# Tracked carrier for rubble and broken ground

**Who needs it, and why**
- A research institute that develops unmanned ground vehicles. It wants its first machines in field trials on demolition sites and in quarries.
- The carrier is driven by radio, or by a test engineer who rides on it.
- Trials break things and change plans, so worn parts must come off with hand tools.

**What it must do**
- Carry 200 kg at the seat: the rider with kit, or ballast.
- Drive at 1 m/s, also when loaded and climbing a 25° slope.
- Keep driving grip at all four corners where the ground under its front and rear ends differs by 20° in slope and by 12° in sideways tilt.
- Turn round inside a circle of 6.5 m.
- Work a full day far from any mains supply, with at least 3 hours between refills.
- Stop, and hold itself on a slope, when a stop button is pressed or the radio link is lost.
- Offer a point at the rear for a lashing or a light trailer, good for 3 kN in any direction.

**What it must fit**
- The institute's trailer: a bed 3.2 m long and 1.25 m wide between its sides, for 800 kg. The carrier travels ready to run, without rider.
- Rain, mud and dust. It is stored outdoors.

**Making and cost**
- Two machines a year.
- The maker is a steel fabrication workshop. Its milling machine can't take a whole vehicle frame.
- There is little money for tooling: simple moulds at most.
- This is a premium product. A machine that runs early matters more than a low price, but the money should go into function.

# The design

## What rubble and the trailer ask for

I expect about 710 kg ready to run, so 910 kg with the load. On a 25° slope that needs 910 × 9.81 × sin 25° = 3.8 kN, plus some 0.8 kN of rolling resistance: 4.6 kN at the tracks.

The trailer limits the width. With a 290 mm belt the tracks stand 834 mm apart, middle to middle. That spacing decides what a 12° twist does.

## One body or two

| Layout | On the brief's ground | Verdict |
|---|---|---|
| One rigid body, two long tracks | Bridges every crest; turns by scrubbing | Loses grip at one end |
| One rigid body, four swinging track units | Follows slopes, but a 12° twist leaves one corner 834 × tan 12° = 177 mm in the air | Fails on twist |
| Two bodies, four swinging units, a joint between | Joint gives the twist, units follow the slope | Chosen |

The joint steers about an upright axis by ±40°, rolls by ±20° and pitches by ±25°. Each unit swings by ±25° about its sprocket axle.

The kingpin lies 1,040 mm ahead of the rear axle and 580 mm behind the front one. At full lock the front axle's middle runs on (0.58 cos 40° + 1.04) / sin 40° = 2.3 m. The outer front corner then needs 2.9 m, a circle of 5.9 m.

## Power without a mains socket

| Drive | Why it wins or loses |
|---|---|
| Battery and electric motors | At 2.5 kW average and 75 % efficiency, 8 hours take 27 kWh: about 180 kg of cells, with nowhere to charge them |
| Diesel with shafts | A shaft would have to cross steering, roll and pitch, and then reach four swinging units |
| Diesel with hydraulic motors | Only hoses and cables cross the joint; refilled from a can |

A 14.9 kW diesel turns an 18 cm³ pump. The pump's torque limiter holds it to 36 N m, and the engine gives 39.5 at 3,600 rpm. If fan and alternator take more than the rest, the limiter must be set lower; to be tested. The engine's fan belt runs onto three pulleys within a hand's reach, so a bolted steel guard closes it in and leaves 3 mm round each pulley. Its end at the alternator is a separate piece in slots, which moves along when the belt is tightened.

Each sprocket has its own 200 cm³ motor. Fourteen lugs at 71.6 mm make 1.0 m per turn, so 1 m/s is 60 rpm and takes 4 × 0.2 × 60 = 48 L/min. The pump gives 54.

The slope asks 4.6 kN × 0.16 m / 4 = 184 N m of each motor, against 369 at 14 MPa. That is 7 MPa. Full flow lasts to about 11 MPa, so the machine keeps its speed uphill if valves, dividers and hoses lose less than 4 MPa. Their losses are still to be added up.

## Track units that don't load the motor

Both motors of an axle lie end to end in one 152 mm tube, 28 mm apart. The motor shaft carries torque only: a separate axle runs in two ball bearings in its own housing. The sprocket sits on this axle, and the track frame hangs on the axle's outer end, on a needle bearing and a double-row bearing.

Two bent 40 × 8 mm tubes reach from that hub over the wheels to the rail. The worst case is a loaded unit on one idler. I estimate 284 MPa in the bend, against 355 at yield, to be tested with strain gauges. Shocks and fatigue must still be worked out, and may ask for a stronger tube.

A sliding rod with two polyurethane cones ends the swing.

## The joint between the bodies

**Steering.** With both tracks of a body locked, turning it on the spot takes about 0.8 × 4.5 kN × 0.42 m = 1.5 kN m. Two 40/20 cylinders work through levers and tie rods, and give at least 2.25 kN m over the range.

**Roll.** This axis is free, because the ground must set it. A 72 mm spindle turns in bronze bushes. At the valves' limit and with the bodies in line, a steering moment of 2.66 × 17.5 / 14 = 3.3 kN m bends its root with 91 MPa, or about 160 with the notch effect of the 6 mm fillet. A wedge under the tube touches the upper edge of a polyurethane buffer at about 15° and its middle at about 17°, and presses it until 20°.

**Pitch.** Each body stands on one axle, so a free pitch hinge would let the machine fold. A third cylinder of the same size holds it. Its weakest point is one end of travel: 13.2 kN × 0.116 m = 1.5 kN m. A front body hanging free asks about 355 × 9.81 × 0.33 = 1.15 kN m.

## Materials for two machines a year

| Pieces | Material | Process, and what it asks |
|---|---|---|
| Hull, oil tank, tray, belly | S235 sheet | Laser, fold, weld; weep holes where water would stand |
| Fork, yoke, cheeks, levers | S355 plate | Laser, weld, then ream the eyes in line |
| Roll spindle, coupling tube | S355 | Turned; the tube's seats are bored after welding |
| Link pins, axles | 42CrMo4 | Turned, hardened, ground |
| Bushes | Phosphor bronze | Turned |
| Axle housings, wheel liners | Aluminium 6061-T6 | Turned, anodised |
| 48 wheels | PA6, rubber tyre | Turned and milled; each of the two tyre sizes needs a simple mould |
| Sprockets, hose guides | HDPE plate | Milled; steel sleeves take the sprocket bolts' clamp |
| Console | PA12 | Printed from powder |

The steering fork and the front portal are welded and reamed by themselves, then welded into their frames. That keeps them within the milling machine.

Engine, pump, motors, valves, cylinders, belts, bearings and saddle are bought.

## Twelve lines over the kingpin

Ten hoses and two cables cross the joint. They pass above the kingpin and slide through two guides with rounded openings of 120 × 96 mm. Slack hangs in a hoop beside the valves. The suction hose has a 38 mm bore, which keeps the oil at 0.8 m/s.

The stop circuit has its own cable. Button and radio receiver each break the coils of two relays in series, and either relay cuts the valves. The spools centre, the spring-applied brakes close and the engine stops.

## Building and servicing it

Frames are welded and painted first. The coupling is built on the rear frame, followed by steering, front frame, power pack, oil tank and valves. Axle housings go on with their motors, then sprockets, track frames and belts. Control box, battery, console and saddle come last.

A belt comes off once the front idler's two M33 nuts are loosened and its M12 screw is slackened. Each wheel is held by one M10 bolt under a snap cap.

## Check against the brief

| Target | Verdict |
|---|---|
| 200 kg at the seat | To be tested; the frame tubes are the critical part |
| 1 m/s | Not shown yet: 48 of 54 L/min leaves 6 for the leakage of pump and motors, to be tested. If they lose more, the engine must run faster than 3,000 rpm |
| 25° slope, loaded | Torque met, 184 of 369 N m; grip to be tested |
| 20° slope change | Met: the units swing freely to about 23° each way |
| 12° twist | Met with the bodies in line: free to about 15°. Missed at full steering lock, where a change of slope also asks for roll: with the rear body parallel to its ground, 20° × sin 40° + 12° × cos 40° = 22°, past the stop's 20°. Wedge and buffers must free more roll, and then be tested |
| 6.5 m circle | 5.9 m by geometry; track slip to be tested |
| 3.2 × 1.25 m bed | Met: 2.9 × 1.124 m |
| 800 kg | To be weighed. The dry budget is 592 kg, but my parts list adds up to nearer 640, and fluids and hoses add 70 |
| 3 hours per filling | About 3.4 h at full pump power: 13 L at 3.8 L/h; to be tested |
| Stop and hold | To be tested on the slope. Each brake must hold at least 3.8 kN × 0.16 m / 4 = 152 N m, which the motor's specification must still state |
| 3 kN at the rear | Met on paper, to be pull-tested. A pull close to one leg bends it with 3 kN × 92 mm = 276 N m. That is 180 MPa in the 25 mm loop, against 355 at yield; a 16 mm one would bear 686. If only a strip as wide as the leg took this moment, the 15 mm end plate would bear 294 MPa, and an 8 mm one 1,035 |
| Rain, mud, dust | To be tested |
| Hand tools for worn parts | Belts and wheels are held by nuts and screws; to be tested. The pressed-in bushes would need a press, so a hand-driven puller comes with each machine: an M16 screw and a collet for each bore, 20, 30, 60 and 72 mm. The collets' 3 mm lips fit behind even the pitch pins' blind bushes. The roll bush takes the most force, at about 20 MPa: 0.15 × 20 × π × 72 × 40 = 27 kN, or 0.2 × 27 × 16 = 87 N m on the screw. To be tested too. The sprocket sits behind a bearing pressed onto the axle: a puller for this and the other bearings must still be designed |
| Workshop limits | Met for fork, portal and tyre moulds. The steering cylinders' anchor eyes must be reamed by hand on the welded rear frame |
| Cost | Not costed |

One weak spot I can't accept, even for trials: tracks, steering links and the rear of the fan have no guards, so bystanders must keep away and the rider must stay in the saddle. Safe riding is missed: before release, bolted guards must keep the rider's hands and feet off tracks and steering links, and a wire guard on the fan shroud must close the gap to the engine, through which a hand reaches the blades; they add weight. Still to be worked out are where the feet rest, how the guards clear the front tracks, whose inner corners swing back past the kingpin at full lock, and how they bear a rider who steps on them. Bystanders must keep away even then, since tracks that swing and run on the ground can't be closed in. Rollover is open as well: the saddle has neither belt nor roll bar, and the angle at which the machine tips with a rider must be worked out before release. If a 25° slope or rubble can tip it, it needs both before anyone rides there. The model lacks these guards and the pullers. The fan shroud must also be cut back by 10 mm where the crankshaft's pulley and the belt guard pass behind it: they stand only 2 and 6 mm off, and the engine can move by 7.

Weak spots I accept for trials: there is no load deck. At the motors' full rated torque the pump's limiter cuts the speed to about 0.8 m/s.

design.py (build123d, millimetres) builds the pieces and their assembly, and ends with product, the parts list, where each made piece names the folder of its shop programs. Its other words: bodies: what moves as one, the first standing still; joins: how the copies of a body hold; joints: a tree, each at 0 in the pose drawn; stops: copies that meet at the end of a range; loops: pins that close a linkage; couples: gears, screws, belts and cables; cables: drawn only; order: each copy with the way it comes from, and how far; show: about six seconds of the product at work; bends: pressed aside as the other moves; carries: the load of its use; yearly: how many are made in a year; spec: the ratings, loads, sizes and flows of such a product; drives: what moves each axis; tools: tool points with their payload. Part 1 of 5:

FILE: design.py
"""Articulated tracked carrier: two bodies on four swinging rubber-track units, with a diesel-hydrostatic drive.

The rear body carries oil tank, saddle, valves and console, the front body engine, battery and controller.
The coupling between them steers (two cylinders), rolls freely and pitches (one cylinder).
Each body's sizes count from the middle of its axle: x forward, y to the left, z up.
"""

import functools
import math

from build123d import *


# ---- Layout and pose
WHEELBASE, WIDTH = 1620, 1124
STEER_X, PITCH_X, COUPLING_Z = 1040, 350, -25  # kingpin ahead of the rear axle, pitch pins ahead of the kingpin, height of both
STEER_RANGE, ROLL_RANGE, PITCH_RANGE, SWING_RANGE = 40, 20, 25, 25  # each way from straight and level
STEER, ROLL, PITCH = 23, -2, -21
SWINGS = (3, 16, 17, 20)  # nose up: rear right, rear left, front right, front left
LEAN, TRIM, AXLE_HEIGHT = 2.6, 1.6, 400.3

PAYLOAD = 200  # kg on the saddle; a rear track then carries 2.2 kN

# ---- Track unit: x and z from the axle, s outward from the middle of the belt
BELT_W, BELT_T, BELT_ROWS, TREAD_H, TREAD_SWEEP, LUG_H = 290, 10, 34, 22, 0.15, 20
TRACK_Y = (WIDTH - BELT_W) / 2
SPROCKET_R, SPROCKET_T, SPROCKET_TEETH, SPROCKET_PCD, SPROCKET_BORE = 155.5, 40, 14, 110, 70
IDLER_R, ROAD_R, TYRE_W, TYRE_T, TYRE_SQUEEZE, SPOKES = 101, 67, 20, 6, 0.6, 5
REAR_IDLER, FRONT_IDLER = (-305, -200), (495, -212)
ROAD_PITCH = 138
ROAD_WHEELS = [(-148 + ROAD_PITCH * k, -266) for k in range(4)]
WHEEL_S, WHEEL_SHAFT_D, WHEEL_BOSS_H, ROAD_POCKET_DEPTH = 80, 32, 21, 12
WHEEL_BOLT_D, WHEEL_BOLT_DEPTH, WHEEL_WASHER_T, CAP_FLOOR = 10, 20, 6, 23.5
TENSION_COLLAR, COLLAR_PLAY, TENSION_THREAD, SLOT_PLAY, SHAFT_WASHER = 44, 2, 33, 0.5, (64, 10)  # the plays count on each side; the washer: diameter, thickness
CAP_BARB, CAP_GROOVE, CAP_WALL, CAP_SLOTS, CAP_SLOT_W = 0.5, (10, 13), 1.2, 6, 3
WHEEL_BEARING, WHEEL_BEARING_Z, JOURNAL_FILLET = (25, 52, 20.6), -14, 1  # 3205-2RS: its two rows bear 160 N m of tilt from the belt's guide lugs
LINER_D, LINER_TIGHT, LINER_Z, WHEEL_HUB_Z, TYRE_KEY = 58, 0.1, -23, -16, (12, 2.5)  # the key is a groove in the rim, width and depth
LINER_FLANGE_D, LINER_FLANGE_T, LINER_RIM_Z, WHEEL_COLLAR = 80, 6, 10.5, (60, 75)  # the nylon's collar, bore and diameter, stands inside the flange's rim
LINER_CLIP = (55, 66)  # DIN 471: groove, diameter over the ring
WHEEL_CLIP = (55, 46)  # DIN 472, over the wheel's bearing: groove, bore of the ring
RAIL_IN, RAIL_T, RAIL_FLOOR_T, RAIL_BOTTOM, RAIL_TOP, RAIL_ARM, RAIL_FORK, RAIL_NOSE = 22, 4, 6, -290, -172, 28, 45, 528
GUIDE_X, GUIDE_L, GUIDE_T, GUIDE_SINK, GUIDE_SCREWS = 55, 400, 12, 17.4, (-130, 0, 130)
TENSION_X, TENSION_ROD, NOSE_FLOOR_X, NOSE_ROOF_L = 405, 130, (250, 520), 90
LEG_D, LEG_WALL, LEG_S, LEG_BEND_R, LEG_KINK, LEG_REACH, LEG_ANGLES = 40, 8, 95.5, 80, 45, 275, (-137, -39)
LEG_FEET = [(LEG_REACH * math.cos(math.radians(a)), LEG_REACH * math.sin(math.radians(a))) for a in LEG_ANGLES]
HUB_D, HUB_FLAT, LEG_SOCKET = 84, 36.5, (45, LEG_D + 0.1, 30)  # the socket: diameter, bore, length
SWING_BEARING, NEEDLE_BEARING = (30, 62, 23.8), (40, 62, 23)  # 3206-2RS locates the unit; NA 4908-2RS floats
CIRCLIP_GROOVE, CIRCLIP_T = (65, 2.15), 2  # DIN 472
PLUG_TIGHT = 0.4  # the soft skirts of hub caps and tube plug are so much wider than their bores

# ---- Anti-rotation rod
STAY_PIN, STAY_PIN_D, STAY_SWIVEL, STAY_Y = (-79, -208), 36, (130, -165), 291
STAY_D, STAY_EYE_L, STAY_BRACKET_T, BALL_D, BALL_W, STAY_BOLT_DEPTH = 14, 50, 12, 22.2, 16, 28
SWIVEL_D, SWIVEL_HALF, SWIVEL_FLAT, SWIVEL_BOSS_D, SWIVEL_BOSS_L, SWIVEL_PLAY = 58, 15, 26, 50, 60, 0.2
CONE_D, CONE_TIP, CONE_L, CONE_SQUEEZE, CONE_WASHER_D, CONE_WASHER_T = 54, 46, 50, 6, 56, 6

# ---- Drive module: z outward from the face of the axle ring
MOUNT_Y, AXLE_TUBE_D, AXLE_TUBE_WALL = 235, 152.4, 4
RING_D, RING_BORE, RING_T, RING_PCD, RING_BOLTS = 204, 138, 10, 180, 6
FLANGE_T, SPIGOT_L, HOUSING_L = 12, 6, 146
MOTOR_SPIGOT, MOTOR_BOLTS, MOTOR_EAR_T, MOTOR_L, MOTOR_SHAFT_D, MOTOR_SHAFT_L = 82.55, 106.4, 18, 215, 32, 58  # SAE A two-bolt flange
MOTOR_PORT_Z, MOTOR_PORT_X, MOTOR_PORT_H, MOTOR_SENSOR_Z, MOTOR_BRAKE_X, MOTOR_DRAIN_Y = -140, 18, 60, -190, 22, 192
AXLE_BEARING, AXLE_BEARINGS_Z = (50, 80, 16), (16, 120)  # 6010-2RS C3
AXLE_START, DRIVE_HUB_Z, DRIVE_HUB_BORE, COLLAR_L, SPACER_L, AXLE_NIP = 8, 136, 40, 13, 49, 1
AXLE_TAPERS = (DRIVE_HUB_Z - AXLE_NIP, 147), (240, 272)  # from 50 to 40 under the drive hub, from 40 to 30 under the spacer
BELT_Z = TRACK_Y - MOUNT_Y
DRIVE_HUB_END = BELT_Z + SPROCKET_T / 2 - 2
NEEDLE_Z = DRIVE_HUB_END + COLLAR_L
SWING_BEARING_Z = NEEDLE_Z + NEEDLE_BEARING[2] + SPACER_L
AXLE_END = SWING_BEARING_Z + SWING_BEARING[2]
HUB_Z, HUB_SHOULDERS, HUB_LAND = (NEEDLE_Z - 5, 320), (NEEDLE_Z + NEEDLE_BEARING[2], SWING_BEARING_Z), 56
KEY_Z, KEY_L, HUB_FLANGE_T, HUB_BOLT_DEPTH, MOTOR_SCREW_DEPTH = 174, 45, 12, 32, 28
AXLE_SEATS = [d + 0.01 for d in (AXLE_BEARING[0], NEEDLE_BEARING[0], SWING_BEARING[0])]  # ground to k5; the drive hub goes on warm, and the hub bolt clamps it and all rings
HOUSING_SEAT, SWING_SEAT, WHEEL_SEAT = AXLE_BEARING[1] - 0.02, SWING_BEARING[1] - 0.035, WHEEL_BEARING[1] - 0.04  # press fits for the outer rings
HUB_PLATE_T, END_WASHER_T, SLEEVE_D, SLEEVE_WALL, SLEEVE_HOLE = 4, 8, 16, 2.5, 16.2

# ---- Stock
LIGHT_WALL, BEAM_WALL, UPRIGHT_WALL, SHEET_BEND, HULL_BEND = 2, 5, 5, 4, 6  # walls of square tube; inside radii of folds
EDGE_BREAK = 0.3  # on the cut edges of plates that a hand meets; it isn't drawn

# ---- Rear frame
HULL_Y, HULL_T, HULL_REAR, HULL_FRONT, HULL_BOTTOM, HULL_TOP, HULL_NOSE = 140, 4, -192, 176, -110, 257, 110
SPINE_D, SPINE_WALL, SPINE_X = 108, 8, (90, 790)
ANCHOR_FOOT = (-105, 45)  # of the steering cylinders' lugs, from their eye
POST, POST_L, POST_TOP, POSTS = 40, 225, 315, ((-40, 17), (122, 0))  # x of the top, lean forward
CROSSBAR_W, CROSSBAR_T, CROSSBAR_Z, CRADLE_BOLT_Y = 30, 15, 297.5, 75
SUCTION_D, CLIP_BOLT_Y, CLIP_REACH, CLIP_W, CLIP_T, CLIP_TURN = 50, 124, 42, 25, 3, 5.5  # a clip holds the suction hose under the front crossbar
HOOP_Y, HOOP_Z, HOOP_D, HOOP_BEND = 215, (35, 320), 12, 36
SHELF_END, SHELF_T, SHELF_Y = 390, 6, 110
STRUT_X, STRUT_Y, STRUT_ANGLE = 335, 80, 45
VALVE_PLATE_X, VALVE_PLATE_T, VALVE_PLATE_Z = 620, 6, (250, 385)
VALVE_Z, VALVE_DEPTH, VALVE_SECTIONS, VALVE_PORTS_Z, VALVE_INLET_Y, VALVE_RETURN_Z = 320, 120, (-72, -24, 24, 72), (25, -25), 114, -18
VALVE_BOLTS = [(y, z) for y in (-38, 38) for z in (-50, 15)]
DIVIDER_REAR_X, DIVIDER_FRONT_X, DIVIDER_BOLT_Y = 235, 130, 80
LUG_REACH, LUG_T, WEB_T, EYE_W, EYE_PLAY = 95, 10, 8, 20, 0.5
WEEP_D, SPINE_WEEP_D = 14, 8  # holes that let rain out
HULL_WEEPS, AXLE_WEEPS_Y, SPINE_WEEPS = [(x, y) for x in (-168, 66, 110, 152) for y in (-112, 112)], (-180, 0, 180), (20, 680)

# ---- Coupling
FORK_GAP, FORK_T, FORK_W, FORK_WEB_END = 80, 15, 116, 910
FORK_BOX = (80, 60, 8)  # hollow section: length, width, wall
FORK_X = SPINE_X[1] + FORK_T
KINGPIN_D, LINK_PIN_D, PIN_HEAD = 30, 20, 6
BOSS_D, BUSH_FLANGE, PIVOT_BUSH_D, LINK_BUSH_D, BUSH_TIGHT, PIN_NIP = 60, 2, 38, 25, 0.06, 0.3
BOSS_L = FORK_GAP - 2 * (BUSH_FLANGE + EYE_PLAY)
YOKE_FACE, YOKE_PLATE_Z, YOKE_PLATE_T, SPINDLE_FLANGE = 120, 22.5, 15, 15
YOKE_PIN, LEVER_PIVOT, CYLINDER_BASE_X = (95, -85), (850, -30), 515  # on the right side
LEVER_L, LEVER_HUB_D, TIE_L, TIE_WEB_X, LINK_T = 130, 36, 220, 80, 10
TIE_HALF = EYE_W / 2 + EYE_PLAY + LINK_T
LEVER_HALF = TIE_HALF + EYE_PLAY + LINK_T
CYLINDER_BORE, CYLINDER_ROD, BARREL_L, BARREL_PORTS, BARREL_PORT_H = 40, 20, 272, (50, 235), 38
CYLINDER_SHUT, CYLINDER_STROKE = 332, 139  # a piston bottoms at each steering lock and at each end of the pitch
GREASE_WAY, GREASE_HOLE, NIPPLE_DEPTH = 5, 3, 8  # M6 nipples; fresh grease drives the dirt out at the bushes' ends
ROOT_JOURNAL, ROOT_BUSH_D, ROOT_BUSH_FLANGE, ROOT_FILLET = 72, 80, 8, 6  # the roll spindle's rear bearing
SPINDLE_D, ROLL_BUSH_D, ROLL_BUSH_FLANGE, ROLL_BUSH_L, ROLL_PLAY = 60, 72, 3, 40, 0.1  # and its front one
ROLL_SEAT_L, ROOT_SEAT_L, SPINDLE_TAPER, TUBE_L = 160, 110, (52, 100), 245
TUBE_X = YOKE_FACE + SPINDLE_FLANGE + ROOT_BUSH_FLANGE
SPINDLE_L = ROOT_BUSH_FLANGE + ROLL_SEAT_L + ROLL_BUSH_FLANGE + 0.2
ROLL_CAP_T, ROLL_CAP_PCD, ROLL_CAP_DEPTH, TUBE_BORE = 10, 38, 26, 81
BUFFER_D, BUFFER_L, BUFFER_PLATE, BUFFER_STUD, BUFFER_SQUEEZE, BUFFER_X = 80, 50, 3, 20, 6, 198  # the roll stop under the coupling
JAW_T, HANGER_T, HANGER_X, HANGER_W, JAW_BACK = 25, 25, 76, 84, (68, 113, 148)  # the jaws' back: behind in the middle, behind at the tie rods' nuts, in front
TRUNNION_FLAT, CHEEK_Y, CHEEK_T, CHEEK_R, CHEEK_WAIST, PITCH_PIN_PCD = 46, 76, 12, 52, (10, 48), 56
PRONG_L, PRONG_ROOT, PRONG_TIP, NOTCH_R, NOTCH_PLAY = 40, 12, 7, 8, 0.2  # the cheeks' prongs over and under the front beam, and the notch between them
THROAT, THROAT_ROUND, FAIRLEAD_T, FAIRLEAD_WALL = (120, 96, 36), 12, 30, 15  # the hose guides' opening: width, height, corner
FAIRLEAD_BASE, FAIRLEAD_BOLTS, TAB_T = 68, [(u, -56) for u in (-58, 58)], 10  # from the middle of the opening
FORK_FAIRLEAD, TUBE_FAIRLEAD = (-56, 28), (130, 38)  # x from the kingpin; to the left on the fork, lean to the left on the tube
PITCH_FOOT_X, PITCH_HEAD = 204, (-265.5, 450)  # the pitch cylinder's eyes: on the coupling tube, on the front frame

# ---- Oil tank
TANK_REAR, TANK_FRONT, TANK_Y, TANK_BOTTOM, TANK_TOP, TANK_T = -505, -195, 140, -37, 645, 2
TANK_KNEE, TANK_BROW, TANK_BLEND = 505, -410, 10  # where the chamfer leaves the end and meets the top; inside radius of both folds
HATCH_Z, HATCH_D, HATCH_BORE, HATCH_PCD, HATCH_BOLTS, HATCH_RING_T, HATCH_T = 360, 178, 116, 146, 6, 12, 5
GASKET_T, GASKET_FITTED = 2, 1.6
FILTER_AT, FILTER_TURN, FILTER_BORE, FILTER_BOLTS, FILTER_PORT, FILTER_DRAIN_TURN = (-320, -45), -25, 70, 104, (62, 30), 55
TANK_BOSSES, SUCTION_AT, BAFFLE_X = [(y, z) for y in (-100, 100) for z in (135, 225)], (60, 20), -275
SUCTION_BOSS_D, PORT_BOSS, DRAIN_AT, SIGHT_AT = 66, (28, 34, 14), (-465, 70), (40, 540)  # port boss: spigot, diameter, height; the glass shows 48 L
TRAY_T, TRAY_END_T, TRAY_TOP, TRAY_MAT, RIM_D, LOOP_D, LOOP_Y, LOOP_Z, LOOP_REACH = 3, 15, 47, 4, 6, 25, 45, 15, 92
TRAY_WEEPS, TRAY_PLUG_HOLE = [(x, y) for x in (TANK_REAR + 15, TANK_FRONT - 15) for y in (-122, 122)], 44
TRAY_Y, TRAY_REAR, TRAY_BOTTOM = TANK_Y + 3 + TRAY_T, TANK_REAR - 3, TANK_BOTTOM - TRAY_MAT - TRAY_T

# ---- Saddle and console
SEAT_Z, CRADLE_T, CRADLE_TUBE, CRADLE_Y = 435, 6, 20, 95
CRADLE_Z = CROSSBAR_Z + CROSSBAR_T / 2
CRADLE_STRUTS = ((10, -20), (95, 57))  # x of the foot, lean forward
SEAT_BOLTS = [(x, y) for x in (30, 220) for y in (-38, 38)]
SEAT_RIM = [(-160, 295), (-115, 291), (-35, 250), (60, 158), (155, 58), (250, 24), (400, 20)]  # x, height of the pan's edge
SEAT_FLOOR, SEAT_PLAN = (-60, 340, 140), (SEAT_RIM[0][0], SEAT_RIM[-1][0], 215)  # back, front, half width
SEAT_RIVET = (-58, 182, 215)  # on each flank of the pan
CONSOLE_AT, CONSOLE_TILT, CONSOLE_Y, CONSOLE_H, CONSOLE_WALL, CONSOLE_CHEEK_T, PANEL_Z = (588, 418), 29, 60, 165, 4, 4, 115
CONSOLE_BOLTS, RECEIVER_BOLTS, RECEIVER_T = [(-52, 16), (5, 16)], [(-45, 80), (10, 80)], 34
PANEL_SCREWS, PANEL_HOLES = [(u, v) for u in (-60, 60) for v in (-45, 45)], {"stop": (35, -20), "key": (35, 24), "stick": (-30, 0)}

# ---- Front frame
BEAM_X, BEAM_Z, BEAM_Y, UPRIGHT, UPRIGHT_TOP = -155, (-75, 25), 240, 50, 505
BEAM_FRONT = BEAM_X + UPRIGHT
SIDE_BOTTOM, SIDE_TOP, SIDE_KNEE, SIDE_NOSE, BELLY_T = -100, 95, 480, 600, 3
BEARER_T, BEARER_Y, MOUNT_H, MOUNT_EAR, MOUNT_EAR_T, MOUNT_TAP = 6, (120, 215), 40, 40, 3, 19
SUMP_HOSE, BELLY_WEEPS = (172, -112), [(x, y) for x in (-125, 90, 462) for y in (-123, 123)]
DECK_Z = SIDE_TOP + BEARER_T
ENGINE_AT, ENGINE_MOUNTS = (0, 20, 265), [(x, y) for x in (-20, 310) for y in (-165, 165)]  # the power pack's weight acts at x = 112
MOUNT_SCREWS = [(x + way * MOUNT_EAR, y) for x, y in ENGINE_MOUNTS for way in (-1, 1)]
FLYWHEEL_X, FAN_X, FAN_Z, FAN_HUB, PUMP_L = -50, 406, 425, 14, 170
PUMP_SHAFT = (15.9, 32)  # SAE A, 9 teeth, in the flywheel's coupling; drawn without its splines
PUMP_INLET_X, PUMP_OUTLET_X, PUMP_PORT_H = -112, -190, 44
PUMP_ELBOW, PUMP_DRAIN = (200, 40, 56), (16, 16, 22)  # suction elbow: drop, to the left, reach; drain elbow: behind the pump, left of and over its axis
RADIATOR_X, RADIATOR_Y, RADIATOR_Z, RADIATOR_BOLTS_Z, STAY_T = (440, 490), 192, (215, 650), (280, 580), 3
SHROUD_X, STAY_RIB = (388, 408), (330, 18)
FUEL_BOLTS = [(x, y) for x in (220, 430) for y in (-85, 85)]
BATTERY, BATTERY_AT, BATTERY_SHELF_T, BATTERY_ROD_Y = (196, 130, 180), (-255, -140, 42), 3, 68.2  # BCI group U1 case
POLE_D, POLE_H, CLAMP_REACH = 17, 18, (46, 22)  # plus, with its fuse, and minus
TIE_W, TIE_T, LEAD_D, BOND_D, UPRIGHT_TIES_Z, BARREL_TIE_X, EARTH_Z = 7.6, 1.4, 6, 9, (80, 150), 218, 48
BRACES_Y = (-205, -125)
BOX_X, BOX_Y, BOX_Z, BOX_T, BOX_LIP = (-295, BEAM_X), (-240, -40), (290, 640), 1.5, 24
BOX_BOLTS = [(-205, 345), (-205, 430), (-80, 480)]
BOX_RAIL_W, BOX_GASKET_T, BOX_STOP = 20, 4, (7.1, 4)  # the cover seats on six standoffs of this size
BOX_RAILS_Y = (BOX_Y[0] + BOX_T + BOX_RAIL_W / 2, BOX_Y[1] - BOX_T - BOX_RAIL_W / 2)
BOX_SCREWS = [(y, z) for y in BOX_RAILS_Y for z in (BOX_Z[0] + 15, sum(BOX_Z) / 2, BOX_Z[1] - 15)]
GLANDS = [(-255, -70), (-255, -105), (-215, -70), (-215, -105), (-180, -90), (-180, -58), (-180, -122)]
ISOLATOR_AT, ISOLATOR_SCREWS, ISOLATOR_H = (-250, -180), 22, 42
BOARD, BOARD_AT, STANDOFF_L = (150, 100, 1.6), (-140, 562), 10
BOARD_HOLES = [(u, v) for u in (-69, 69) for v in (-44, 44)]
TERMINALS, TERMINAL_V = {"J1": -56, "J2": -26, "J5": 9, "J3": 41}, -40
FUSE_AT, FUSE_SCREWS = (-125, 390), 40


# ---- Sketches
def outline(points, plane=Plane.XY):
    """A face through the corners (u, v), or (u, v, radius) where one is rounded."""
    spots, turns = [Vector(p[0], p[1]) for p in points], []
    for k, p in enumerate(points):
        here, radius = spots[k], p[2] if len(p) > 2 else 0
        a, b = (spots[k - 1] - here).normalized(), (spots[(k + 1) % len(spots)] - here).normalized()
        half = math.acos(max(-1, min(1, a.dot(b)))) / 2
        leg = radius / math.tan(half) if radius else 0
        turns.append([here + a * leg, here + (a + b).normalized() * (radius / math.sin(half) - radius), here + b * leg] if radius else [here])
    edges = []
    for turn, following in zip(turns, turns[1:] + turns[:1]):
        edges += [Edge.make_three_point_arc(*turn)] if len(turn) == 3 else []
        edges += [Edge.make_line(turn[-1], following[0])] if (following[0] - turn[-1]).length > 1e-6 else []
    face = Face(Wire(edges))
    return plane * (face if face.normal_at().Z > 0 else -face)


def oblong(u0, u1, v0, v1, radius=0, plane=Plane.XY):
    return outline([(u0, v0, radius), (u1, v0, radius), (u1, v1, radius), (u0, v1, radius)], plane)


def disc(d, at=(0, 0), bore=0, plane=Plane.XY):
    rims = [Wire.make_circle(size / 2, Plane((*at, 0))) for size in (d, bore) if size]
    return plane * Face(rims[0], rims[1:])


def half_section(points):
    """The section of a turned piece through (r, z), (r, z, chamfer) or (r, z, radius, ROUND)."""
    spots, corners = [Vector(p[0], p[1]) for p in points], []
    for k, p in enumerate(points):
        near = (spots[k - 1], spots[(k + 1) % len(spots)]) if len(p) == 3 else ()
        corners += [tuple(spots[k] + (n - spots[k]).normalized() * p[2])[:2] for n in near] or [p[:3]]
    return outline(corners, Plane.XZ)


def tangents(circles):
    """For circles (u, v, r) in anticlockwise order: the outward angle of the straight that leaves each one."""
    pairs = zip(circles, circles[1:] + circles[:1])
    return [math.atan2(b[1] - a[1], b[0] - a[0]) - math.acos((a[2] - b[2]) / math.dist(a[:2], b[:2])) for a, b in pairs]


def on_circle(circle, angle, out=0):
    return Vector(circle[0] + (circle[2] + out) * math.cos(angle), circle[1] + (circle[2] + out) * math.sin(angle))


def wrap(circles, out=0, plane=Plane.XY):
    """The face that a band round the circles encloses."""
    leave, edges = tangents(circles), []
    for k, circle in enumerate(circles):
        sweep = (leave[k] - leave[k - 1]) % math.tau
        edges.append(Edge.make_three_point_arc(*(on_circle(circle, leave[k - 1] + sweep * f, out) for f in (0, 0.5, 1))))
        edges.append(Edge.make_line(on_circle(circle, leave[k], out), on_circle(circles[(k + 1) % len(circles)], leave[k], out)))
    return plane * Face(Wire(edges))


def folded(points, t, radius, plane=Plane.XY):
    """The section of a bent sheet: its outer face runs through the points, turning left at each."""
    spots = [Vector(*p) for p in points]
    lefts = [Vector(0, 0, 1).cross((b - a).normalized()) for a, b in zip(spots, spots[1:])]
    inner = [p + (a + b) * (t / (1 + a.dot(b))) for p, a, b in zip(spots, lefts[:1] + lefts, lefts + lefts[-1:])]
    rim = lambda line, r: [(p.X, p.Y, r if 0 < k < len(line) - 1 else 0) for k, p in enumerate(line)]
    return outline(rim(spots, radius + t) + rim(inner, radius)[::-1], plane)


def box_section(w, h, wall, plane=Plane.XY):
    """Cold-formed hollow section, EN 10219."""
    outer, inner = oblong(-w / 2, w / 2, -h / 2, h / 2, 2 * wall), oblong(wall - w / 2, w / 2 - wall, wall - h / 2, h / 2 - wall, wall)
    return plane * Face(outer.outer_wire(), [inner.outer_wire()])


def windows(r0, r1, spoke, count, corner, z=0):
    """The openings between straight spokes."""
    half = math.pi / count
    ends = [[(0, 0, r), half - math.asin(spoke / 2 / r)] for r in (r0, r1)]
    (near, a), (far, b) = ends
    arcs = [Edge.make_three_point_arc(*(on_circle(c, w * f) for f in (-1, 0, 1))) for c, w in ends]
    face = Face(Wire(arcs + [Edge.make_line(on_circle(near, a * f), on_circle(far, b * f)) for f in (-1, 1)]))
    face = face.fillet_2d(corner, face.vertices())
    return [Pos(0, 0, z) * Rot(Z=360 * k / count) * face for k in range(count)]


def hexagon(across_flats, z=0):
    return outline(bolt_circle(across_flats / math.cos(math.pi / 6), 6), Plane.XY.offset(z))


def bolt_circle(pcd, count, first=0):
    return [(pcd / 2 * math.cos(a), pcd / 2 * math.sin(a)) for a in (math.radians(first + 360 * k / count) for k in range(count))]


def pipe_path(points, radius):
    """Straights through the points, joined by bends of one radius."""
    with BuildLine() as path:
        FilletPolyline(*points, radius=radius)
    return path.wire()


def pipe_start(points, d, bore=0):
    return disc(d, bore=bore, plane=Plane(origin=points[0], z_dir=Vector(*points[1]) - Vector(*points[0])))


def turned_by(point, degrees):
    c, s = math.cos(math.radians(degrees)), math.sin(math.radians(degrees))
    return point[0] * c - point[1] * s, point[0] * s + point[1] * c


def heading(a, b):
    return math.degrees(math.atan2(b[1] - a[1], b[0] - a[0]))


UP, DOWN = (0, 0, 1), (0, 0, -1)
FORE, AFT, LEFT, RIGHT = (1, 0, 0), (-1, 0, 0), (0, 1, 0), (0, -1, 0)
CUT, ROUND = Mode.SUBTRACT, "round"


# ---- Shapes that several pieces share
def plate(face, t, holes=()):
    """A flat piece with through holes (u, v, d)."""
    with BuildPart() as piece:
        extrude(face, t, dir=UP)
        for u, v, d in holes:
            with Locations((u, v, t)):
                Hole(d / 2)
    return piece.part


def sized(d, spots):
    return [(u, v, d) for u, v in spots]


def turned(points):
    with BuildPart() as piece:
        revolve(half_section(points), Axis.Z)
    return piece.part


def sleeve(d, bore, length, edge=0.5):
    return turned([(bore / 2, 0, edge), (d / 2, 0, edge), (d / 2, length, edge), (bore / 2, length, edge)])


def flanged_bush(pin, d, length, flange_d, flange_t, tight=BUSH_TIGHT, mouth=0.5):
    """Plain bearing; pressed into its seat, the bore closes to the pin's nominal size. The flange stands on z = 0."""
    bore, r = pin + tight, (d + tight) / 2
    return turned([(bore / 2, -length, 0.5), (r, -length, 0.5), (r, 0), (flange_d / 2, 0), (flange_d / 2, flange_t), (bore / 2, flange_t, mouth)])


def cut_tube(section, length, start=0, end=0):
    """A length of stock along z, its ends mitred by so many degrees."""
    with BuildPart() as piece:
        extrude(Pos(0, 0, -100) * section, length + 200, dir=UP)
        for z, mitre, keep in ((0, start, Keep.TOP), (length, end, Keep.BOTTOM)):
            split(bisect_by=Plane(origin=(0, 0, z), z_dir=(-math.sin(math.radians(mitre)), 0, math.cos(math.radians(mitre)))), keep=keep)
    return piece.part


def bent_rod(points, d, radius):
    with BuildPart() as piece:
        sweep(pipe_start(points, d), pipe_path(points, radius))
    return piece.part


# ---- Standard parts
HEXAGONS = {4: (7, 2.8, 3.2), 5: (8, 3.5, 4.7), 6: (10, 4, 5.2), 8: (13, 5.3, 6.8), 10: (16, 6.4, 8.4), 12: (18, 7.5, 10.8), 16: (24, 10, 14.8), 24: (36, 15, 21.5), 33: (50, 21, 16.5)}  # across flats, head, nut; the M33 nut is thin
FLANGE_NUTS = {10: (21.8, 10), 12: (26, 12)}  # flange, height
WASHERS = {8: (8.4, 16, 1.6), 16: (17, 30, 3), 24: (25, 44, 4)}
PITCHES = {3: 0.5, 4: 0.7, 5: 0.8, 6: 1, 8: 1.25, 10: 1.5, 12: 1.75, 16: 2, 24: 3, 33: 2}
BOLT_FLANGE = 22.3  # M10


@functools.cache
def make_hex_bolt(d, length, flange=0):
    """ISO 4017, or DIN 6921 with a flange."""
    flats, head, _ = HEXAGONS[d]
    with BuildPart() as bolt:
        revolve(half_section([(0, -length), (d / 2, -length, 0.6), (d / 2, 0), (0, 0)]), Axis.Z)
        extrude(hexagon(flats - 1 if flange else flats), d if flange else head)
        if flange:
            extrude(disc(flange), 2)
    return bolt.part


@functools.cache
def make_socket_screw(d, length, head_d, head_h):
    """ISO 4762 cap screw, ISO 7380 button head or ISO 7045 pan head, by the head's sizes."""
    edge = d / 10 if head_h == d else head_h * 0.6
    with BuildPart() as screw:
        revolve(half_section([(0, -length), (d / 2, -length, d / 10), (d / 2, 0), (head_d / 2, 0), (head_d / 2, head_h, edge), (0, head_h)]), Axis.Z)
        extrude(hexagon(d * (0.8 if head_h == d else 0.6), head_h), -head_h * 0.55, mode=CUT)
    return screw.part


def make_countersunk_screw():
    """ISO 10642 M6 x 16."""
    with BuildPart() as screw:
        revolve(half_section([(0, -16), (3, -16, 0.6), (3, -3.7), (6.7, 0), (0, 0)]), Axis.Z)
        extrude(hexagon(4), -2.5, mode=CUT)
    return screw.part


@functools.cache
def make_nut(d, locking=True):
    """ISO 10511 with its nylon collar, or a plain nut."""
    flats, _, metal = HEXAGONS[d]
    with BuildPart() as nut:
        extrude(hexagon(flats), metal)
        if locking:
            extrude(disc(flats * 0.9), metal + (1.8 if d == 4 else 0.3 * d))
        Hole(d / 2)
    return nut.part


@functools.cache
def make_flange_nut(d):
    """DIN 6927, all-metal and self-locking."""
    flange, height = FLANGE_NUTS[d]
    with BuildPart() as nut:
        extrude(hexagon(HEXAGONS[d][0]), height)
        extrude(disc(flange), 0.16 * d)
        Hole(d / 2)
    return nut.part


def make_washer(d):
    bore, outside, t = WASHERS[d]
    return plate(disc(outside, bore=bore), t)


def make_threaded_rod(d, length):
    return turned([(0, -length), (d / 2, -length, 0.6), (d / 2, 0), (0, 0)])


def make_bearing_ring(sizes, outer, corner=0.6):
    bore, d, width = sizes
    race = bore + (d - bore) * 0.32
    if outer:
        return turned([(race / 2 + 0.25, 0), (d / 2, 0, 0.6), (d / 2, width, 0.6), (race / 2 + 0.25, width)])
    return turned([(bore / 2, 0, corner), (race / 2, 0), (race / 2, width), (bore / 2, width, corner)])


def make_grease_nipple():
    """DIN 71412 A, M6."""
    with BuildPart() as nipple:
        revolve(half_section([(0, -5.5), (3, -5.5, 0.5), (3, 0), (2.4, 0), (2.4, 5), (3.25, 6.5), (3.25, 10, 1.6), (0, 10)]), Axis.Z)
        extrude(hexagon(7), 3)
    return nipple.part


def make_angle_nipple():
    """DIN 71412 C, M6; its head looks along x."""
    with BuildPart() as nipple:
        revolve(half_section([(0, -5.5), (3, -5.5, 0.5), (3, 0), (0, 0)]), Axis.Z)
        extrude(oblong(-4.5, 4.5, -4.5, 4.5, 1), 12.5, dir=UP)
        revolve(outline([(4, 8), (4, 10.4), (8.5, 10.4), (10, 11.25), (12, 11.25), (13.5, 9.6), (13.5, 8)], Plane.XZ), Axis((0, 0, 8), FORE))
    return nipple.part


# ---- Belt and wheels
BELT_PATH = [(0, 0, SPROCKET_R), (*REAR_IDLER, IDLER_R), (*ROAD_WHEELS[0], ROAD_R - TYRE_SQUEEZE), (*ROAD_WHEELS[-1], ROAD_R - TYRE_SQUEEZE), (*FRONT_IDLER, IDLER_R)]
SPROCKET_PHASE = math.degrees(sum(tangents(BELT_PATH)[k] % math.tau for k in (0, -1)) / 2)  # a drive lug lies in the middle of the wrap


def belt_rows():
    """A place on the belt's inner face for each row of lugs: x outward, y along the belt."""
    leave, runs = tangents(BELT_PATH), []
    for k, circle in enumerate(BELT_PATH):
        sweep = (leave[k] - leave[k - 1]) % math.tau
        runs.append((sweep * (circle[2] + BELT_T / 2), circle, leave[k - 1], sweep))
        runs.append(((on_circle(BELT_PATH[(k + 1) % len(BELT_PATH)], leave[k]) - on_circle(circle, leave[k])).length, circle, leave[k], 0))
    total, rows = sum(run[0] for run in runs), []
    for row in range(BELT_ROWS):
        along = (runs[0][0] / 2 + total * row / BELT_ROWS) % total
        for length, circle, angle, sweep in runs:
            if along <= length:
                angle += sweep * along / length
                rows.append(Pos(on_circle(circle, angle)) * Rot(Z=math.degrees(angle)) * Pos(0, 0 if sweep else along, 0))
                break
            along -= length
    return rows


def make_belt(sweep_back):
    """Rubber track, cord-reinforced. The rear tread has straight bars, the front tread swept ones."""
    half, top = BELT_W / 2, BELT_T + TREAD_H
    bar = [(BELT_T - 3, -10), (top, -4), (top, 4), (BELT_T - 3, 10)]
    with BuildPart() as tread:
        for way in (1, -1):
            extrude(outline([(u, v + half * sweep_back / 2) for u, v in bar]), math.hypot(half, half * sweep_back), dir=(0, -sweep_back, way))
        for s in (-70, 0, 70):
            extrude(outline([(top + 1, s - 20), (top - 9, s - 10), (top - 9, s + 10), (top + 1, s + 20)], Plane.XZ), 40, both=True, mode=CUT)
    with BuildPart() as lugs:  # the sprocket drives the middle row, the outer rows guide the wheels
        for s, w in ((-62, 20), (-20, 40), (42, 20)):
            extrude(outline([(3, -15), (3, 15), (-LUG_H, 8), (-LUG_H, -8)], Plane.XY.offset(s)), w, dir=UP)
    with BuildPart() as belt:
        extrude(wrap(BELT_PATH, BELT_T), half, both=True)
        extrude(wrap(BELT_PATH), half, both=True, mode=CUT)
        add([row * solid for row in belt_rows() for solid in (*tread.solids(), *lugs.solids())])
    return belt.part


CAP_SKIRT_D, CAP_GROOVE_D, CAP_RAMP, CAP_D = WHEEL_SEAT - 0.12, WHEEL_SEAT + 2 * CAP_BARB + 0.3, 0.5, 60
FLANGE_UNDER = WHEEL_BOSS_H - LINER_FLANGE_T


def rim_section(radius):
    """The rim's rows, with the groove that keys the tyre."""
    rim, (width, depth) = radius - TYRE_T, TYRE_KEY
    return [(rim, -TYRE_W / 2), (rim, -width / 2), (rim - depth, -width / 2), (rim - depth, width / 2), (rim, width / 2), (rim, TYRE_W / 2)]


def wheel(radius, openings, depth):
    """z = 0 in the middle of the tyre. The guide lugs push the wheel outward, against the liner's flange."""
    half, bore, (inner, outer) = TYRE_W / 2, LINER_D / 2, (d / 2 for d in WHEEL_COLLAR)
    collar = [(outer, half), (outer, FLANGE_UNDER, 0.5), (inner, FLANGE_UNDER), (inner, half), (bore, half, 0.5)]
    with BuildPart() as piece:
        revolve(half_section([(bore, WHEEL_HUB_Z), (outer - 1, WHEEL_HUB_Z), (outer + 2, -half), *rim_section(radius), *collar]), Axis.Z)
        extrude(openings, depth, dir=DOWN, mode=CUT)
    return piece.part


ROAD_POCKETS, IDLER_WINDOWS = (41, 54, 14, SPOKES, 3.5, TYRE_W / 2), (43, 85, 24, SPOKES, 6, TYRE_W / 2)


def make_road_wheel():
    return wheel(ROAD_R, windows(*ROAD_POCKETS), ROAD_POCKET_DEPTH)


def make_idler():
    return wheel(IDLER_R, windows(*IDLER_WINDOWS), TYRE_W)


def tyre(radius):
    """Moulded and vulcanised on its wheel."""
    return turned([(radius, -TYRE_W / 2, 0.5), (radius, TYRE_W / 2, 0.5), *rim_section(radius)[::-1]])


def make_road_tyre():
    return tyre(ROAD_R)


def make_idler_tyre():
    return tyre(IDLER_R)


COLLAR_GROOVE = (WHEEL_COLLAR[1] - LINER_TIGHT, WHEEL_COLLAR[0] - 1.1)  # under the liner's flange: outer and inner diameter
WHEEL_BEARING_END = WHEEL_BEARING_Z + WHEEL_BEARING[2]
WHEEL_CLIP_GROOVE = (WHEEL_BEARING_END, WHEEL_BEARING_END + CIRCLIP_GROOVE[1])


def liner_profile():
    r, flange, seat, lip = (LINER_D + LINER_TIGHT) / 2, LINER_FLANGE_D / 2, WHEEL_SEAT / 2, WHEEL_SEAT / 2 - 4
    clip_z = WHEEL_HUB_Z - CIRCLIP_GROOVE[1]
    clip = [(r, clip_z), (LINER_CLIP[0] / 2, clip_z), (LINER_CLIP[0] / 2, WHEEL_HUB_Z), (r, WHEEL_HUB_Z)]
    grooves = [corner for d, (low, high) in ((CAP_GROOVE_D, CAP_GROOVE), (WHEEL_CLIP[0], WHEEL_CLIP_GROOVE)) for corner in ((seat, high), (d / 2, high), (d / 2, low), (seat, low))]
    outside = [(r, LINER_Z, 0.5), *clip, (r, LINER_RIM_Z), (flange, LINER_RIM_Z), (flange, WHEEL_BOSS_H, 2)]
    return [(lip, LINER_Z), *outside, (seat, WHEEL_BOSS_H, 0.5), *grooves, (seat, WHEEL_BEARING_Z), (lip, WHEEL_BEARING_Z)]


def make_wheel_liner():
    """The bearing's seat, since nylon swells and creeps; the outer ring is pressed to the lip, and a circlip shuts it in. The knurled press holds a dry wheel;
    a wet or warm one grows tight in the flange's rim, and between the flange and the outside circlip."""
    with BuildPart() as liner:
        revolve(half_section(liner_profile()), Axis.Z)
        extrude(disc(COLLAR_GROOVE[0], bore=COLLAR_GROOVE[1], plane=Plane.XY.offset(LINER_RIM_Z)), FLANGE_UNDER - LINER_RIM_Z, mode=CUT)
    return liner.part


CAP_FOOT, CAP_SLOT_TOP = CAP_GROOVE[0] + 0.2, WHEEL_BOSS_H - 0.5


def make_wheel_cap():
    """Six fingers with a ramp on both sides of the barb: it goes on by thumb, and comes off with a blade under its rim."""
    skirt, barb, neck, rim = CAP_SKIRT_D / 2, WHEEL_SEAT / 2 + CAP_BARB, CAP_GROOVE[1], CAP_D / 2
    inside = [(0, CAP_FLOOR), (16, CAP_FLOOR), (16, WHEEL_BOSS_H), (skirt - CAP_WALL, WHEEL_BOSS_H), (skirt - CAP_WALL, CAP_FOOT)]
    fingers = [(barb - 0.6, CAP_FOOT), (barb, CAP_FOOT + 1.6), (barb, neck - CAP_RAMP), (skirt, neck), (skirt, WHEEL_BOSS_H)]
    crown = [(rim - 2.5, WHEEL_BOSS_H), (rim - 2.5, WHEEL_BOSS_H + 1.5), (rim, WHEEL_BOSS_H + 1.5), (rim, WHEEL_BOSS_H + 4, 0.8), (22, WHEEL_BOSS_H + 4), (20, WHEEL_BOSS_H + 6), (0, WHEEL_BOSS_H + 6)]
    with BuildPart() as cap:
        revolve(half_section(inside + fingers + crown), Axis.Z)
        extrude([Rot(Z=360 * k / CAP_SLOTS) * oblong(18, rim, -CAP_SLOT_W / 2, CAP_SLOT_W / 2) for k in range(CAP_SLOTS)], CAP_SLOT_TOP, dir=UP, mode=CUT)
    return cap.part


WHEEL_SHOULDER, COLLAR_HALF = WHEEL_S + WHEEL_BEARING_Z, RAIL_IN - COLLAR_PLAY
WHEEL_SHAFT_END = WHEEL_SHOULDER + WHEEL_BEARING[2] - 0.5


def wheel_shaft(d, edge, collar=0):
    """Each M10 bolt is tightened to 45 N m, or 26 kN: 63 MPa in the journal's root and 160 at most on the shoulder. The lugs' tilt adds 107 if the ring bears none of it."""
    journal, end, hole = WHEEL_BEARING[0] / 2 - 0.005, WHEEL_SHAFT_END, WHEEL_BOLT_D / 2
    side = [(0, end - WHEEL_BOLT_DEPTH), (hole, end - WHEEL_BOLT_DEPTH), (hole, end), (journal, end, 0.5), (journal, WHEEL_SHOULDER, JOURNAL_FILLET, ROUND), (d / 2, WHEEL_SHOULDER, edge)]
    side += [(d / 2, COLLAR_HALF), (collar / 2, COLLAR_HALF, 0.5)] if collar else []
    with BuildPart() as shaft:
        revolve(half_section(side + [(p[0], -p[1], *p[2:]) for p in side[::-1]]), Axis.Z)
        if collar:
            extrude(disc(12, plane=Plane.YZ), collar, both=True, mode=CUT)  # M12, for the tension rod
    return shaft.part


def make_wheel_shaft():
    return wheel_shaft(WHEEL_SHAFT_D, 0.3)


def make_wheel_washer():
    return plate(disc(WHEEL_SHAFT_D, bore=WHEEL_BOLT_D + 0.5), WHEEL_WASHER_T)


def make_tension_shaft():
    """Its collar slides loosely between the welded, painted rails. Once the belt is tight, two M33 x 2 nuts at 200 N m clamp the nose and hold the shaft square."""
    return wheel_shaft(TENSION_THREAD, 1.2, TENSION_COLLAR)


def make_shaft_washer():
    """Bridges the rail's slot, and bears where floor and roof of the nose stand behind the rail."""
    d, t = SHAFT_WASHER
    return plate(disc(d, bore=TENSION_THREAD + 0.5), t)


# ---- Track frame
def make_rail_plate():
    (x0, z0), (x1, z1), slot = REAR_IDLER, FRONT_IDLER, TENSION_THREAD / 2 + SLOT_PLAY
    rear, front = LEG_FEET
    top = [(x0 - 30, z0 + 24, 24), (rear[0] + 10, rear[1] + 48, 50), (-100, RAIL_TOP, 60), (130, RAIL_TOP, 60), (front[0] + 5, front[1] + 46, 45), (305, z1 + RAIL_ARM, 60)]
    prong = [(x1 - 70, RAIL_ARM, 12), (x1 - 48, RAIL_FORK, 20), (RAIL_NOSE, RAIL_FORK, 16), (RAIL_NOSE, slot, 2), (x1 - 38, slot, slot)]
    fork = [(x, z1 + z, r) for x, z, r in prong] + [(x, z1 - z, r) for x, z, r in prong[::-1]]
    bottom = [(385, z1 - RAIL_ARM, 80), (290, RAIL_BOTTOM, 60), (-170, RAIL_BOTTOM, 60), (x0 - 30, z0 - 24, 24)]
    holes = sized(WHEEL_SHAFT_D + 0.3, [REAR_IDLER, *ROAD_WHEELS]) + [(*STAY_PIN, STAY_PIN_D + 0.3), (59, -228, 56), (192, -240, 50)]
    return plate(outline(top + fork + bottom), RAIL_T, holes)


def make_rail_floor():
    return plate(oblong(-GUIDE_L / 2, GUIDE_L / 2, -RAIL_IN, RAIL_IN), RAIL_FLOOR_T, [(x, 0, 6) for x in GUIDE_SCREWS])


def make_rail_spacer():
    return cut_tube(disc(LEG_D, bore=LEG_D - 2 * LEG_WALL), 2 * RAIL_IN)


NOSE_HALF = RAIL_ARM - RAIL_T


def make_tension_block():
    return plate(oblong(-RAIL_IN, RAIL_IN, -NOSE_HALF, NOSE_HALF), 8, [(0, 0, 13)])


def make_nose_floor():
    """With two roofs it closes the rails to a box that carries the front idler's side load."""
    return plate(oblong(*NOSE_FLOOR_X, -RAIL_IN, RAIL_IN), RAIL_T)


def make_nose_roof():
    """A spanner reaches the tension nuts between the two."""
    return plate(oblong(0, NOSE_ROOF_L, -RAIL_IN, RAIL_IN), RAIL_T)


def make_track_guide():
    """Takes the belt's middle lugs when a stone lifts it between two road wheels."""
    with BuildPart() as guide:
        extrude(oblong(-GUIDE_L / 2, GUIDE_L / 2, -20, 20, 10), GUIDE_T)
        with Locations(*[(x, 0, GUIDE_T) for x in GUIDE_SCREWS]):
            CounterSinkHole(3.3, GUIDE_SINK / 2, counter_sink_angle=90)
    return guide.part


LEG_DROP = LEG_S - RAIL_IN - RAIL_T
LEG_CORNER = LEG_REACH - LEG_DROP / math.tan(math.radians(LEG_KINK))
LEG_PATH = [(HUB_FLAT, 0, 0), (LEG_CORNER, 0, 0), (LEG_CORNER + 125 * math.cos(math.radians(LEG_KINK)), 0, 125 * math.sin(math.radians(LEG_KINK)))]


def make_frame_leg():
    """Runs out from the swing hub, and bends in over the wheels to the rail. Its thick wall carries a unit that stands on one idler."""
    with BuildPart() as leg:
        sweep(pipe_start(LEG_PATH, LEG_D, LEG_D - 2 * LEG_WALL), pipe_path(LEG_PATH, LEG_BEND_R))
        split(bisect_by=Plane.XY.offset(LEG_DROP), keep=Keep.BOTTOM)
    return leg.part


def make_leg_socket():
    d, bore, length = LEG_SOCKET
    return cut_tube(disc(d, bore=bore), length)


LEG_SPREAD = (LEG_ANGLES[1] - LEG_ANGLES[0]) / 2


HUB_GROOVES = (NEEDLE_Z - CIRCLIP_GROOVE[1], NEEDLE_Z), (AXLE_END, AXLE_END + CIRCLIP_GROOVE[1])


def make_swing_hub():
    """z as on the axle. Each bearing is pressed to its shoulder, and a circlip shuts it in."""
    (z0, z1), seat, groove = HUB_Z, SWING_SEAT / 2, CIRCLIP_GROOVE[0] / 2
    land = [(seat, HUB_SHOULDERS[1]), (HUB_LAND / 2, HUB_SHOULDERS[1]), (HUB_LAND / 2, HUB_SHOULDERS[0]), (seat, HUB_SHOULDERS[0])]
    inner, outer = ([(seat, high), (groove, high), (groove, low), (seat, low)] for low, high in HUB_GROOVES)
    with BuildPart() as hub:
        revolve(half_section([(seat, z0, 0.8), (HUB_D / 2, z0, 1.5), (HUB_D / 2, z1, 1.5), (seat, z1, 0.8), *outer, *land, *inner]), Axis.Z)
        for angle in (-LEG_SPREAD, LEG_SPREAD):
            extrude(Rot(Z=angle) * oblong(HUB_FLAT, HUB_D, -30, 30), z1, dir=UP, mode=CUT)
    return hub.part


def circlip(d, bore):
    """Drawn without its eyes."""
    with BuildPart() as clip:
        extrude(disc(d, bore=bore), CIRCLIP_T)
        extrude(oblong(0, d, -8, 8), CIRCLIP_T, dir=UP, mode=CUT)
    return clip.part


def make_circlip():
    return circlip(CIRCLIP_GROOVE[0], HUB_LAND)


def make_liner_circlip():
    return circlip(LINER_CLIP[1], LINER_CLIP[0])


def make_wheel_circlip():
    return circlip(*WHEEL_CLIP)


def make_hub_cap():
    """A thin shell; z = 0 on the hub's end."""
    r, wall, top = (SWING_SEAT + PLUG_TIGHT) / 2, 1.2, 6.5
    return turned([(r - wall, -5.5), (r, -5.5, 0.5), (r, 0), (r + 3, 0), (r + 3, wall), (r, wall), (22, top), (0, top), (0, top - wall), (21.7, top - wall), (r - wall, 0.6)])


# ---- Anti-rotation rod
# Two cones end the unit's swing. With its whole load on one idler one of them bears 5.4 kN, or 3 MPa, and gives 6 mm: it touches 2 degrees early.
def stay_length(swing):
    return math.dist(turned_by(STAY_PIN, swing), STAY_SWIVEL)


STAY_START = STAY_EYE_L + FLANGE_NUTS[12][1]
STAY_END = round(stay_length(-SWING_RANGE) + SWIVEL_HALF + CONE_L - CONE_SQUEEZE + CONE_WASHER_T, 1)
STAY_PIN_L = TRACK_Y + RAIL_IN + RAIL_T + 4 - STAY_Y - BALL_W / 2


def stud_end(z, d, length):
    """The rows of a threaded end above a shoulder at z, with its relief."""
    root, relief = round(d / 2 - 0.75 * PITCHES[d], 1), 2 * PITCHES[d]
    return [(root, z), (root, z + relief), (d / 2, z + relief), (d / 2, z + length, d / 2 - root), (0, z + length)]


def make_stay_pin():
    r, floor = STAY_PIN_D / 2, STAY_PIN_L - STAY_BOLT_DEPTH
    return turned([(0, 0), (r, 0, 1), (r, STAY_PIN_L - 24), (10, STAY_PIN_L), (6, STAY_PIN_L), (6, floor), (0, floor)])


def make_rod_end():
    """Rod end 12 K, ISO 12240-4: z along the shank."""
    with BuildPart() as eye:
        extrude(disc(34, plane=Plane.XZ), 6, both=True)
        revolve(half_section([(0, 14), (6, 14), (10, 26), (10, STAY_EYE_L), (6, STAY_EYE_L), (6, 26), (0, 26)]), Axis.Z)
        Sphere(BALL_D / 2 + 0.04, mode=CUT)
    return eye.part


def make_rod_end_ball():
    with BuildPart() as ball:
        Sphere(BALL_D / 2)
        extrude(disc(2 * BALL_D, bore=12), BALL_W / 2, both=True, mode=Mode.INTERSECT)
    return ball.part


def make_stay_rod():
    length = STAY_END - STAY_START
    return turned([(p[0], -p[1], *p[2:]) for p in stud_end(0, 12, 30)[::-1]] + [(STAY_D / 2, 0), (STAY_D / 2, length)] + stud_end(length, 12, 16))


def make_rubber_cone():
    bore = STAY_D / 2 - 0.2
    return turned([(bore, 0), (CONE_D / 2, 0), (CONE_D / 2, 10), (CONE_TIP / 2, CONE_L), (bore, CONE_L)])


def make_cone_washer():
    return plate(disc(CONE_WASHER_D, bore=STAY_D + 0.4), CONE_WASHER_T)


BRACKET_Y = MOUNT_Y + FLANGE_T + STAY_BRACKET_T

SWIVEL_SHOULDER = STAY_Y - BRACKET_Y - BUSH_FLANGE - SWIVEL_PLAY
SWIVEL_TOP = SWIVEL_SHOULDER + SWIVEL_BOSS_L + 2 * (BUSH_FLANGE + SWIVEL_PLAY)


def make_swivel():
    """Its journal runs in two pivot bushes; each flat backs the whole tip of a cone."""
    head, journal = SWIVEL_D / 2, KINGPIN_D / 2 - 0.03
    with BuildPart() as swivel:
        revolve(half_section([(0, -SWIVEL_FLAT), (head, -SWIVEL_FLAT, 1), (head, SWIVEL_SHOULDER), (journal, SWIVEL_SHOULDER), (journal, SWIVEL_TOP, 0.8), *stud_end(SWIVEL_TOP, 12, END_WASHER_T + 16)]), Axis.Z)
        extrude([oblong(way * SWIVEL_HALF, way * SWIVEL_D, -SWIVEL_D, SWIVEL_D) for way in (1, -1)], SWIVEL_FLAT, both=True, mode=CUT)
        extrude(disc(STAY_D + 0.2, plane=Plane.YZ), head, both=True, mode=CUT)
    return swivel.part


def make_swivel_boss():
    with BuildPart() as boss:
        add(sleeve(SWIVEL_BOSS_D, PIVOT_BUSH_D, SWIVEL_BOSS_L))
        extrude(disc(6, (0, SWIVEL_BOSS_L / 2), plane=Plane.YZ), SWIVEL_BOSS_D, mode=CUT)  # M6, for a grease nipple
    return boss.part


STAY_BOLTS = [bolt_circle(RING_PCD, RING_BOLTS)[k] for k in (0, -1, -2)]


def make_stay_bracket():
    with BuildPart() as bracket:
        extrude(wrap([(*STAY_BOLTS[0], 17), (*STAY_BOLTS[2], 17), (*STAY_SWIVEL, 38)]), STAY_BRACKET_T, dir=UP)
        extrude(disc(140), STAY_BRACKET_T, mode=CUT)
        with Locations(*STAY_BOLTS):
            Hole(5.5)
        with Locations(STAY_SWIVEL):
            Hole(SWIVEL_BOSS_D / 2 + 0.15)
    return bracket.part


# ---- Drive module
MOTOR_EARS = [(-MOTOR_BOLTS / 2, 0), (MOTOR_BOLTS / 2, 0)]


def motor_journal(play):
    """The end of the motor's shaft, with the collar of its thrust bearing."""
    return [(0, -50 - play), (26 + play, -50 - play), (26 + play, -40 + play), (MOTOR_SHAFT_D / 2 + play, -40 + play)]


def make_track_motor():
    """Orbital motor: flange, valve housing, port block, gear set, brake and speed pickup. Its ports, and that of the brake, look along y."""
    at = lambda z: Plane.XY.offset(z)
    with BuildPart() as motor:
        extrude(disc(MOTOR_SPIGOT - 0.05), -SPIGOT_L)
        extrude(wrap([(*MOTOR_EARS[1], 13), (0, 2, 45), (*MOTOR_EARS[0], 13), (0, -2, 45)], plane=at(-SPIGOT_L)), MOTOR_EAR_T, dir=DOWN)
        extrude(disc(78, plane=at(-SPIGOT_L)), -MOTOR_L)
        extrude(oblong(-42, 42, -44, 44, 16, at(-60)), -45)
        extrude(oblong(-42, 42, -44, 50, 12, at(MOTOR_PORT_Z + 28)), -56)
        extrude(disc(86, plane=at(-172)), -38)
        for x in (-MOTOR_PORT_X, MOTOR_PORT_X):
            extrude(disc(24, (x, MOTOR_PORT_Z), plane=Plane.XZ), -MOTOR_PORT_H)
        extrude([disc(14, (x, MOTOR_SENSOR_Z), plane=Plane.XZ) for x in (0, MOTOR_BRAKE_X)], -MOTOR_PORT_H)
        for at_ear in MOTOR_EARS:
            extrude(disc(13.5, at_ear), -40, mode=CUT)
        revolve(half_section(motor_journal(0.05) + [(MOTOR_SHAFT_D / 2 + 0.05, 0), (0, 0)]), Axis.Z, mode=CUT)
    return motor.part


def make_motor_shaft():
    """With its key 10 x 8 x 45, DIN 6885."""
    with BuildPart() as shaft:
        revolve(half_section(motor_journal(-0.01) + [(MOTOR_SHAFT_D / 2 - 0.01, MOTOR_SHAFT_L, 1), (0, MOTOR_SHAFT_L)]), Axis.Z)
        extrude(oblong(-4.99, 4.99, 9, 54, 4.99, Plane.YZ), MOTOR_SHAFT_D / 2 + 3)
    return shaft.part


def make_axle_housing():
    seat, inner, outer = HOUSING_SEAT / 2, AXLE_BEARINGS_Z[0] + AXLE_BEARING[2], AXLE_BEARINGS_Z[1]
    outside = [(RING_BORE / 2 - 0.3, -SPIGOT_L, 1), (RING_BORE / 2 - 0.3, 0), (RING_D / 2, 0, 0.5), (RING_D / 2, FLANGE_T, 1), (68, FLANGE_T), (68, 30), (50, 110), (50, HOUSING_L, 1.5)]
    inside = [(seat, HOUSING_L, 1), (seat, outer), (seat - 4, outer), (seat - 4, inner), (seat, inner), (seat, 2), (MOTOR_SPIGOT / 2, 2), (MOTOR_SPIGOT / 2, -SPIGOT_L, 0.5)]
    with BuildPart() as housing:
        revolve(half_section(outside + inside), Axis.Z)
        with Locations(*bolt_circle(RING_PCD, RING_BOLTS)):
            Hole(5.5)
        for at in MOTOR_EARS:
            extrude(disc(12, at, plane=Plane.XY.offset(-SPIGOT_L)), MOTOR_SCREW_DEPTH, mode=CUT)
    return housing.part


MOTOR_KEYWAY, HUB_KEYWAY = (10, MOTOR_SHAFT_D / 2 + 3.3), (12, DRIVE_HUB_BORE / 2 + 3.3)  # width, depth from the axis; DIN 6885
KEY_FLOOR, SOCKET_END = DRIVE_HUB_BORE / 2 - 5, MOTOR_SHAFT_L + 8
RUN_OUT_D, RUN_OUT_Z = 2 * MOTOR_KEYWAY[1] + 1, (MOTOR_SHAFT_L - 2, MOTOR_SHAFT_L + 4)  # the groove in which the keyway's tool ends its stroke


def keyseat():
    half = HUB_KEYWAY[0] / 2
    return oblong(-half, half, KEY_Z - KEY_L / 2, KEY_Z + KEY_L / 2, half, Plane.YZ.offset(KEY_FLOOR))


def make_axle():
    """Tapers stand for shoulders where the track unit bends it: 155 MPa at most, with the unit on its swing stop."""
    (seat, hub, spindle), end, socket = (d / 2 for d in AXLE_SEATS), AXLE_END - AXLE_NIP, MOTOR_SHAFT_D / 2
    tapers = list(zip((seat, hub, hub, spindle), AXLE_TAPERS[0] + AXLE_TAPERS[1]))
    outside = [(29, AXLE_START, 1), (29, AXLE_BEARINGS_Z[0]), (seat, AXLE_BEARINGS_Z[0]), *tapers, (spindle, end, 1)]
    run_out = [(socket, RUN_OUT_Z[1]), (RUN_OUT_D / 2, RUN_OUT_Z[1]), (RUN_OUT_D / 2, RUN_OUT_Z[0]), (socket, RUN_OUT_Z[0])]
    inside = [(6, end), (6, end - HUB_BOLT_DEPTH), (0, end - HUB_BOLT_DEPTH), (0, SOCKET_END), (socket, SOCKET_END), *run_out, (socket, AXLE_START, 1)]
    with BuildPart() as axle:
        revolve(half_section(outside + inside), Axis.Z)
        extrude(oblong(0, MOTOR_KEYWAY[1], -MOTOR_KEYWAY[0] / 2, MOTOR_KEYWAY[0] / 2), RUN_OUT_Z[0], mode=CUT)
        extrude(keyseat(), 10, mode=CUT)
    return axle.part


def make_hub_key():
    half = HUB_KEYWAY[0] / 2 - 0.01
    with BuildPart() as key:
        extrude(oblong(-half, half, 0.05 - KEY_L / 2, KEY_L / 2 - 0.05, half, Plane.YZ), 8)
    return key.part


def make_bearing_spacer():
    return sleeve(57, AXLE_BEARING[0] + 0.2, AXLE_BEARINGS_Z[1] - AXLE_BEARINGS_Z[0] - AXLE_BEARING[2])


def make_shaft_seal():
    return turned([(29, 0), (AXLE_BEARING[1] / 2, 0), (AXLE_BEARING[1] / 2, 8), (31, 8), (29, 2)])


SPROCKET_BOLTS = bolt_circle(SPROCKET_PCD, 4, 45)
SPROCKET_FACE, HUB_CONE_END = BELT_Z - SPROCKET_T / 2, AXLE_TAPERS[0][1] + 2
